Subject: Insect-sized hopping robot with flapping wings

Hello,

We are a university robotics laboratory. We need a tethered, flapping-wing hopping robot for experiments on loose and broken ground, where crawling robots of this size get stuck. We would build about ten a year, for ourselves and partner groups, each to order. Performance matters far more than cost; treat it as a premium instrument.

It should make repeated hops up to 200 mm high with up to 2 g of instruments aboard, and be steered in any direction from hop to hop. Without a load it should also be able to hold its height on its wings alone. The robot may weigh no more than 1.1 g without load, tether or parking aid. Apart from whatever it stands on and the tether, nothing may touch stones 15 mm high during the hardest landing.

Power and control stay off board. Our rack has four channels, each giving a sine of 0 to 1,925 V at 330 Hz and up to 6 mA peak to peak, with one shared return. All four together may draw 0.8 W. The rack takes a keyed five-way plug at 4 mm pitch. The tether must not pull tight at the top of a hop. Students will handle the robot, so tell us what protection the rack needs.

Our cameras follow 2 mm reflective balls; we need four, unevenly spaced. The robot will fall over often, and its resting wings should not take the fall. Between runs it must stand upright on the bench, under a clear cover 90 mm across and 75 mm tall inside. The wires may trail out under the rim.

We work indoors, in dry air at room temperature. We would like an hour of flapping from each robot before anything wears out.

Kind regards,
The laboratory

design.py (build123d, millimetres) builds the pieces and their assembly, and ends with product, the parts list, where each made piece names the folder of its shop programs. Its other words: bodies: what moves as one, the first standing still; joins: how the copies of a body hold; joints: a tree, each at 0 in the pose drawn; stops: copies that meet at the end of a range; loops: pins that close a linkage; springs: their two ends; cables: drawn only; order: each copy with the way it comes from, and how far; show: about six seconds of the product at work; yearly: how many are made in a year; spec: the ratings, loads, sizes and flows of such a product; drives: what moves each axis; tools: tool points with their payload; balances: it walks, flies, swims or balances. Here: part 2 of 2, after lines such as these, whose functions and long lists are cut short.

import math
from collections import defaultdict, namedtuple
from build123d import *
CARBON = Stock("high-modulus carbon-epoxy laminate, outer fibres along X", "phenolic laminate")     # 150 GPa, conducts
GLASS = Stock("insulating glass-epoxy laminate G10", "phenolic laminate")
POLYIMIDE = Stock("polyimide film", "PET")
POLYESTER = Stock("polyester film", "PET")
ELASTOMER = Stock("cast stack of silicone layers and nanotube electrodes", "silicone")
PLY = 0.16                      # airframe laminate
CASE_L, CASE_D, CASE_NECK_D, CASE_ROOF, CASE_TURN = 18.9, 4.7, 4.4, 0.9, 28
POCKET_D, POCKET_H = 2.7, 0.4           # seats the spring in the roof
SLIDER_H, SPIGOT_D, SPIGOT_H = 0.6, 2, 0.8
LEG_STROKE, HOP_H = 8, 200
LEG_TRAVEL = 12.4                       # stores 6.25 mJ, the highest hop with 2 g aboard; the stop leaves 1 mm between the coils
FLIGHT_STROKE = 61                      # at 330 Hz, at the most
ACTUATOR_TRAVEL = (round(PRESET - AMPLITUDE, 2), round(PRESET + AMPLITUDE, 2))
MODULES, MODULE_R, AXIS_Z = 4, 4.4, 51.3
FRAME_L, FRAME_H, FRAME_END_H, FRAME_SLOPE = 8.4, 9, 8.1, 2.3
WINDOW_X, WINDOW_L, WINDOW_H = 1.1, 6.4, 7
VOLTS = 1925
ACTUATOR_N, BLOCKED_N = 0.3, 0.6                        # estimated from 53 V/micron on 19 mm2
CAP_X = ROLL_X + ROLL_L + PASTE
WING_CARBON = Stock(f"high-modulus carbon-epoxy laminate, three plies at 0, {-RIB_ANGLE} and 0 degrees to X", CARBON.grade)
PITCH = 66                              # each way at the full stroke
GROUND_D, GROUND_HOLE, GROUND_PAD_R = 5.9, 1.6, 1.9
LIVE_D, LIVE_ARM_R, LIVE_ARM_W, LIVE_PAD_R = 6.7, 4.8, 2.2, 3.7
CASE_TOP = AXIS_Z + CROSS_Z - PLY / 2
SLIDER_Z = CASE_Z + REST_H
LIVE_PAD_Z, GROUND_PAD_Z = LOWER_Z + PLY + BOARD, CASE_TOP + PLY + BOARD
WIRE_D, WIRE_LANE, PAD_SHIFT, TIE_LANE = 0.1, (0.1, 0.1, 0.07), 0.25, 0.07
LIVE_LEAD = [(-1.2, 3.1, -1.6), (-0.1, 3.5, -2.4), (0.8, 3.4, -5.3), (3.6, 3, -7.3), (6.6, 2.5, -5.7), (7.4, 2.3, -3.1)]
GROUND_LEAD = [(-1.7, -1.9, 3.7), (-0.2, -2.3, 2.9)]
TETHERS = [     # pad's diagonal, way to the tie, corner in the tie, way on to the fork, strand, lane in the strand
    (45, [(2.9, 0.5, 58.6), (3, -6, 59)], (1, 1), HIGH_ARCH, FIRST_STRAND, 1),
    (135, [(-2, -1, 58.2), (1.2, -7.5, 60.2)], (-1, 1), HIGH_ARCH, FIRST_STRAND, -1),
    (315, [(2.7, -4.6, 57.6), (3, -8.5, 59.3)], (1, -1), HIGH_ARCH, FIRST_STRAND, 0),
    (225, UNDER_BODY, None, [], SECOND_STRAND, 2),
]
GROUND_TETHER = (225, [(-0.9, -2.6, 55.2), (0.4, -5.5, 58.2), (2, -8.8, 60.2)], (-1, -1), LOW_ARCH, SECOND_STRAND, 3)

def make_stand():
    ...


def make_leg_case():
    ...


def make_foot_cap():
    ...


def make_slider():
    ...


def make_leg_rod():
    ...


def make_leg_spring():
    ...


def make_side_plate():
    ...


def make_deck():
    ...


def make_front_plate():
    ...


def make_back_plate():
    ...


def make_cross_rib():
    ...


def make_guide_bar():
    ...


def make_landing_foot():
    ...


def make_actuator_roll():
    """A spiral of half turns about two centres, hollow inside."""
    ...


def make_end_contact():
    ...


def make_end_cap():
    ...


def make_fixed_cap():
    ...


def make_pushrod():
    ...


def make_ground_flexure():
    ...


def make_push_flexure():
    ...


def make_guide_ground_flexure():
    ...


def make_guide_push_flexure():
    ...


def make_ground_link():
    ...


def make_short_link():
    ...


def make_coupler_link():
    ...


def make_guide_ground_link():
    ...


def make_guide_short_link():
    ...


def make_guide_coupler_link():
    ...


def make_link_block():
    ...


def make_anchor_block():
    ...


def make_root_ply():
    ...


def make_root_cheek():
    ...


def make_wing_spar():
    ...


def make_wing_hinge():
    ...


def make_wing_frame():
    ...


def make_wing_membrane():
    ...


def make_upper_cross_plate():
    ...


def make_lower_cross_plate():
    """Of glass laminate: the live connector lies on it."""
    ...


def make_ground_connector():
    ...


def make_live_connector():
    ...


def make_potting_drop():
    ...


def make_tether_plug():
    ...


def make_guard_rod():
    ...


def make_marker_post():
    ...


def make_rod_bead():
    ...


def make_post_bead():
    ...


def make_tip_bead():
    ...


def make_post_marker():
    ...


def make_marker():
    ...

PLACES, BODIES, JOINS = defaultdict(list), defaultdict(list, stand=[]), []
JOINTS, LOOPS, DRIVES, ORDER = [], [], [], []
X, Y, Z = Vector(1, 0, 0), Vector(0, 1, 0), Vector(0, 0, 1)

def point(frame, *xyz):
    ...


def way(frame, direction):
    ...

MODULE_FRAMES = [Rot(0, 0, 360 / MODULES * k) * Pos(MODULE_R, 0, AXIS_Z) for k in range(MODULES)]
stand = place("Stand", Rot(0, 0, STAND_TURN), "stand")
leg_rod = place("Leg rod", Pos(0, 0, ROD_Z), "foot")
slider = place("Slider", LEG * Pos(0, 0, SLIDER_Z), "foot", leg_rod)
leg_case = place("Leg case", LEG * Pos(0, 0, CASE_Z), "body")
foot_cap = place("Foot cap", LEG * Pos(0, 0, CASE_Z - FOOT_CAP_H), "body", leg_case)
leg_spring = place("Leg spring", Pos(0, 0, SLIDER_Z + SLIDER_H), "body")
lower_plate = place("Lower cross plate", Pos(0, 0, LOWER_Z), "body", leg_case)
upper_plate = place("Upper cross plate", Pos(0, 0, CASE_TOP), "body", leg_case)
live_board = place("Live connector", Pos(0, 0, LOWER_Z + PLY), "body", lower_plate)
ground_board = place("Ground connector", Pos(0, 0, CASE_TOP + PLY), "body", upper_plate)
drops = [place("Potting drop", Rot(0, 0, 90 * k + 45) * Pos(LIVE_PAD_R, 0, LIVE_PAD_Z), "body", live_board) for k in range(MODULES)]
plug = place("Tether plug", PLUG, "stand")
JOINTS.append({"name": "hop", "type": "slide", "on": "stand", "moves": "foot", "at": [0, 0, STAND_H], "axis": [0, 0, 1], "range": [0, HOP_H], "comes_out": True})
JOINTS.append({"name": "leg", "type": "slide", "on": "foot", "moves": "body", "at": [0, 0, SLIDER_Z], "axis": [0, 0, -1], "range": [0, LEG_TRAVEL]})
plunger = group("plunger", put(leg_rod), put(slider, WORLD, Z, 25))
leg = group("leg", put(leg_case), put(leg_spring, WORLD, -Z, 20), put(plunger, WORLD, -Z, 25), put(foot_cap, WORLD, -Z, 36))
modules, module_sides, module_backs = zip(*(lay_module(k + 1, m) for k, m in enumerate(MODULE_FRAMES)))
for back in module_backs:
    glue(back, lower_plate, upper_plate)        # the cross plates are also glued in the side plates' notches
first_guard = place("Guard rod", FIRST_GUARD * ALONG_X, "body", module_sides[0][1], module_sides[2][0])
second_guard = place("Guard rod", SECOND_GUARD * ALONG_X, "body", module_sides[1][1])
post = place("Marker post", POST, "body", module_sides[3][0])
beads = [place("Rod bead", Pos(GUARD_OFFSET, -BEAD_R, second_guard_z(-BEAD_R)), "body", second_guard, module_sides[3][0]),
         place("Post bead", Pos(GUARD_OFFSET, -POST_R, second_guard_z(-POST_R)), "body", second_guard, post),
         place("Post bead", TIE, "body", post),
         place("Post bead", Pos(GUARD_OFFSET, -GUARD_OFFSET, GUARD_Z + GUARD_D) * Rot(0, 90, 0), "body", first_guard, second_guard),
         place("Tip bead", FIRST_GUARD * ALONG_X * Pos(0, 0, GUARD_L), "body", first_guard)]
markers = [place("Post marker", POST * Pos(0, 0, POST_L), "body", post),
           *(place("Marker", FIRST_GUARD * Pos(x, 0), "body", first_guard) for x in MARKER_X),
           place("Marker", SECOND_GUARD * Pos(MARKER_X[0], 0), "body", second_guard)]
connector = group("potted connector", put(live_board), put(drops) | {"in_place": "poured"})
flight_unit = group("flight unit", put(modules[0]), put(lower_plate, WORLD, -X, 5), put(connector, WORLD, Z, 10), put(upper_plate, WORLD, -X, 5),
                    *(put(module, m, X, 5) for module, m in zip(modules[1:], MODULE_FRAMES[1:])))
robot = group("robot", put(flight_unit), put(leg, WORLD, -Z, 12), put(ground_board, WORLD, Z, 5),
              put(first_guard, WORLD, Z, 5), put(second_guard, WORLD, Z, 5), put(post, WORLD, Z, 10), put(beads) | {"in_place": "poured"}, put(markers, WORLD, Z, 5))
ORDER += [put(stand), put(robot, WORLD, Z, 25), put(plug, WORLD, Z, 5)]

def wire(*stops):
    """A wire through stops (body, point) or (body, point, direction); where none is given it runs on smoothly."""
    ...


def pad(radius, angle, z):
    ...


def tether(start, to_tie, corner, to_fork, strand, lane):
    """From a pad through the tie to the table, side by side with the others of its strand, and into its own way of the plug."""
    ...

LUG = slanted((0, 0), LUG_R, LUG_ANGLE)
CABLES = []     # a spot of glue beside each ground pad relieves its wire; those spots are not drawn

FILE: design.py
for k, m in enumerate(MODULE_FRAMES):
    pusher = f"pusher {k + 1}"
    CABLES.append(wire(("body", pad(LIVE_PAD_R + PAD_SHIFT, 90 * k + 45, LIVE_PAD_Z), way(m, X + 2 * Z)),
                       *(("body", point(m, *spot)) for spot in LIVE_LEAD[:-2]), *((pusher, point(m, *spot)) for spot in LIVE_LEAD[-2:]),
                       *((pusher, point(m, x, *LUG), way(m, -X)) for x in (CAP_X + 2 * PLY, CAP_X))))
    CABLES.append(wire(("body", pad(GROUND_PAD_R + PAD_SHIFT, 90 * k - 45, GROUND_PAD_Z), way(m, X + 2 * Z)),
                       *(("body", point(m, *spot)) for spot in GROUND_LEAD),
                       *(("body", point(m, x, -LUG[0], -LUG[1]), way(m, X)) for x in (WINDOW_X - PLY, WINDOW_X + PLY))))
for angle, to_tie, corner, *onward in TETHERS:
    rise = [pad(LIVE_PAD_R - PAD_SHIFT, angle, AXIS_Z + FRAME_H / 2)] if corner else []
    CABLES.append(tether(pad(LIVE_PAD_R - PAD_SHIFT, angle, LIVE_PAD_Z), rise + to_tie, corner, *onward))
CABLES.append(tether(pad(GROUND_PAD_R - PAD_SHIFT, GROUND_TETHER[0], GROUND_PAD_Z), *GROUND_TETHER[1:]))


def hop(height, beats):
    """Each wing feathers at mid-stroke and flips at the ends."""
    back, forth = ACTUATOR_TRAVEL
    quarters = [((back + forth) / 2, PITCH), (forth, 0), ((back + forth) / 2, -PITCH), (back, 0)]
    steps, count = [], 4 * beats
    for k in range(count):
        travel, pitch = quarters[k % 4]
        t = (k + 1) / count
        move = {"hop": round(4 * height * t * (1 - t), 1)}
        for n in range(1, MODULES + 1):
            move |= {f"actuator {n}": round(travel, 2), f"pitch {n}": pitch}
        steps.append({"move": move, "seconds": 0.15, "steady": True})
    return steps


BOUNCE = [{"move": {"leg": LEG_STROKE, **{f"actuator {n + 1}": 0 for n in range(MODULES)}}, "seconds": 0.6}, {"move": {"leg": 0}, "seconds": 0.3}]

if __name__ == "__main__":
    def copies(name, piece):
        return [at * piece for at in PLACES[name]]

    assembly = Compound(children=[
        *copies("Stand", make_stand()),  # Stand
        *copies("Leg rod", make_leg_rod()),  # Leg rod
        *copies("Slider", make_slider()),  # Slider
        *copies("Leg case", make_leg_case()),  # Leg case
        *copies("Foot cap", make_foot_cap()),  # Foot cap
        *copies("Leg spring", make_leg_spring()),  # Leg spring
        *copies("Lower cross plate", make_lower_cross_plate()),  # Lower cross plate
        *copies("Upper cross plate", make_upper_cross_plate()),  # Upper cross plate
        *copies("Live connector", make_live_connector()),  # Live connector
        *copies("Ground connector", make_ground_connector()),  # Ground connector
        *copies("Potting drop", make_potting_drop()),  # Potting drop
        *copies("Tether plug", make_tether_plug()),  # Tether plug
        *copies("Side plate", make_side_plate()),  # Side plate
        *copies("Front plate", make_front_plate()),  # Front plate
        *copies("Back plate", make_back_plate()),  # Back plate
        *copies("Deck", make_deck()),  # Deck
        *copies("Cross rib", make_cross_rib()),  # Cross rib
        *copies("Guide bar", make_guide_bar()),  # Guide bar
        *copies("Landing foot", make_landing_foot()),  # Landing foot
        *copies("Actuator roll", make_actuator_roll()),  # Actuator roll
        *copies("End contact", make_end_contact()),  # End contact
        *copies("End cap", make_end_cap()),  # End cap
        *copies("Fixed cap", make_fixed_cap()),  # Fixed cap
        *copies("Pushrod", make_pushrod()),  # Pushrod
        *copies("Ground flexure", make_ground_flexure()),  # Ground flexure
        *copies("Push flexure", make_push_flexure()),  # Push flexure
        *copies("Guide ground flexure", make_guide_ground_flexure()),  # Guide ground flexure
        *copies("Guide push flexure", make_guide_push_flexure()),  # Guide push flexure
        *copies("Ground link", make_ground_link()),  # Ground link
        *copies("Short link", make_short_link()),  # Short link
        *copies("Coupler link", make_coupler_link()),  # Coupler link
        *copies("Guide ground link", make_guide_ground_link()),  # Guide ground link
        *copies("Guide short link", make_guide_short_link()),  # Guide short link
        *copies("Guide coupler link", make_guide_coupler_link()),  # Guide coupler link
        *copies("Link block", make_link_block()),  # Link block
        *copies("Anchor block", make_anchor_block()),  # Anchor block
        *copies("Root ply", make_root_ply()),  # Root ply
        *copies("Root cheek", make_root_cheek()),  # Root cheek
        *copies("Wing spar", make_wing_spar()),  # Wing spar
        *copies("Wing hinge", make_wing_hinge()),  # Wing hinge
        *copies("Wing frame", make_wing_frame()),  # Wing frame
        *copies("Wing membrane", make_wing_membrane()),  # Wing membrane
        *copies("Guard rod", make_guard_rod()),  # Guard rod
        *copies("Marker post", make_marker_post()),  # Marker post
        *copies("Rod bead", make_rod_bead()),  # Rod bead
        *copies("Post bead", make_post_bead()),  # Post bead
        *copies("Tip bead", make_tip_bead()),  # Tip bead
        *copies("Post marker", make_post_marker()),  # Post marker
        *copies("Marker", make_marker()),  # Marker
    ])


def made(material, finish, *names, **words):
    return {name: {"folder": name.lower().replace(" ", "_"), "material": material, "finish": finish, **words} for name in names}


product = {
    "name": "Hopping flapping-wing microrobot",
    "yearly": 10,
    "pieces": {
        **made("resin", "#7a7054 plastic", "Stand"),
        **made("resin", "#e6d2a8 plastic", "Leg case", "Foot cap", "Slider"),
        **made("stainless steel 304", "stainless steel 304", "Leg spring"),
        **made(CARBON.grade, "#1c1a18 plastic", "Upper cross plate", "Side plate", "Front plate", "Back plate", "Deck", "Cross rib", "Guide bar", "Landing foot",
               "Ground link", "Short link", "Coupler link", "Guide ground link", "Guide short link", "Guide coupler link",
               "Link block", "Anchor block", "Root ply", "Root cheek"),
        **made(WING_CARBON.grade, "#1c1a18 plastic", "Wing spar", "Wing frame"),
        **made(GLASS.grade, "#2a2622 plastic", "Lower cross plate", "End cap", "Fixed cap"),
        **made(GLASS.grade, "#b9a984 plastic", "Pushrod"),
        **made(POLYIMIDE.grade, "#d9a326 plastic", "Ground flexure", "Push flexure", "Guide ground flexure", "Guide push flexure", "Wing hinge", flexible=True),
        **made(POLYESTER.grade, "#e9dfbf translucent plastic", "Wing membrane"),
        **made(ELASTOMER.grade, "#2e2926 plastic", "Actuator roll"),
        **made("FR4", "#8c7650 plastic", "Live connector", "Ground connector"),
        "End contact": {"bought": "conductive silver paste on a silicone base", "material": "silver paste", "finish": "#8d8a84 paint", "grams": 0.002},
        "Leg rod": {"bought": "pultruded carbon fibre rod 1 x 53", "material": "carbon fibre", "finish": "#24221f plastic", "grams": 0.065},
        "Guard rod": {"bought": "pultruded carbon fibre rod 0.5 x 75", "material": "carbon fibre", "finish": "#24221f plastic", "grams": 0.023},
        "Marker post": {"bought": "pultruded carbon fibre rod 0.5 x 10", "material": "carbon fibre", "finish": "#24221f plastic", "grams": 0.003},
        "Rod bead": {"bought": "drop of UV-curing adhesive resin", "material": "resin", "finish": "clear", "grams": 0.001},
        "Post bead": {"bought": "drop of UV-curing adhesive resin, round", "material": "resin", "finish": "clear", "grams": 0.001},
        "Tip bead": {"bought": "drop of UV-curing adhesive resin, small", "material": "resin", "finish": "#4a4236 plastic", "grams": 0.0004},
        "Potting drop": {"bought": "drop of UV-curing insulating resin, 20 kV/mm", "material": "resin", "finish": "clear", "grams": 0.001},
        "Tether plug": {"bought": "keyed 5-way high-voltage supply plug, 3 kV 0.1 A, 4 mm pitch", "material": "PA6", "finish": "#24221f plastic", "grams": 0.5},
        "Post marker": {"bought": "retroreflective motion-capture marker 2 mm, drilled", "material": "PS", "finish": "#b5a385 plastic", "grams": 0.004},
        "Marker": {"bought": "retroreflective motion-capture marker 2 mm", "material": "PS", "finish": "#b5a385 plastic", "grams": 0.004},
    },
    "bodies": dict(BODIES),
    "joins": JOINS,
    "joints": JOINTS,
    "loops": LOOPS,
    "drives": DRIVES,
    "stops": [{"joint": "hop", "at": 0, "between": [leg_rod, stand]},
              {"joint": "leg", "at": 0, "between": [slider, foot_cap]},
              {"joint": "leg", "at": LEG_TRAVEL, "between": [slider, leg_case]}],
    "springs": [{"copy": leg_spring, "from": ["foot", [0, 0, SLIDER_Z + SLIDER_H]], "to": ["body", [0, 0, CASE_TOP - CASE_ROOF + POCKET_H]]}],
    "tools": [{"on": leg_case, "at": [0, 0, AXIS_Z], "payload_kg": 0.002}],        # while hopping; there is no mount: a quarter is glued under each module's ribs
    "balances": True,
    # Rails: four off-board amplifier channels, 0 to 1925 V at 330 Hz and 6 mA peak to peak each, and one shared ground; 0.8 W in all.
    # Channel n: its way of the plug, tether wire, potted pad of the live connector, lead, moving end contact of roll n.
    # Return: fixed end contact, lead, ground connector, tether wire, last way of the plug.
    # There is no brake, encoder, fan or battery; cameras track the markers.
    # The rims and lugs of the moving end contacts are live under 0.2 of insulating silicone, which is not drawn. The amplifier rack must have a current limit,
    # discharge resistors, a stop button and an interlock on an enclosure round the whole running area
    "cables": CABLES,
    "order": ORDER,
    "show": BOUNCE + hop(30, 7) + BOUNCE,
    "spec": {
        "grams": 4,         # the robot's 0.98, and an estimated 2.5 for the stand and 0.5 for the plug
        "volts": VOLTS, "watts": 0.8,
        # A landing that runs the spring to its stop, and each wing's inertia at the ends of its stroke
        "loads": [{"joint": "leg", "newtons": 0.95}, *({"joint": f"stroke {n + 1}", "newton_metres": 0.00055} for n in range(MODULES))],
        # The air's drag on a wing at mid-stroke, in N mm
        "work": [{"drive": f"actuator {n + 1}", "by": "motor", "out": f"stroke {n + 1}", "travel": FLIGHT_STROKE, "newtons": 0.12, "rated": ACTUATOR_N} for n in range(MODULES)],
    },
}
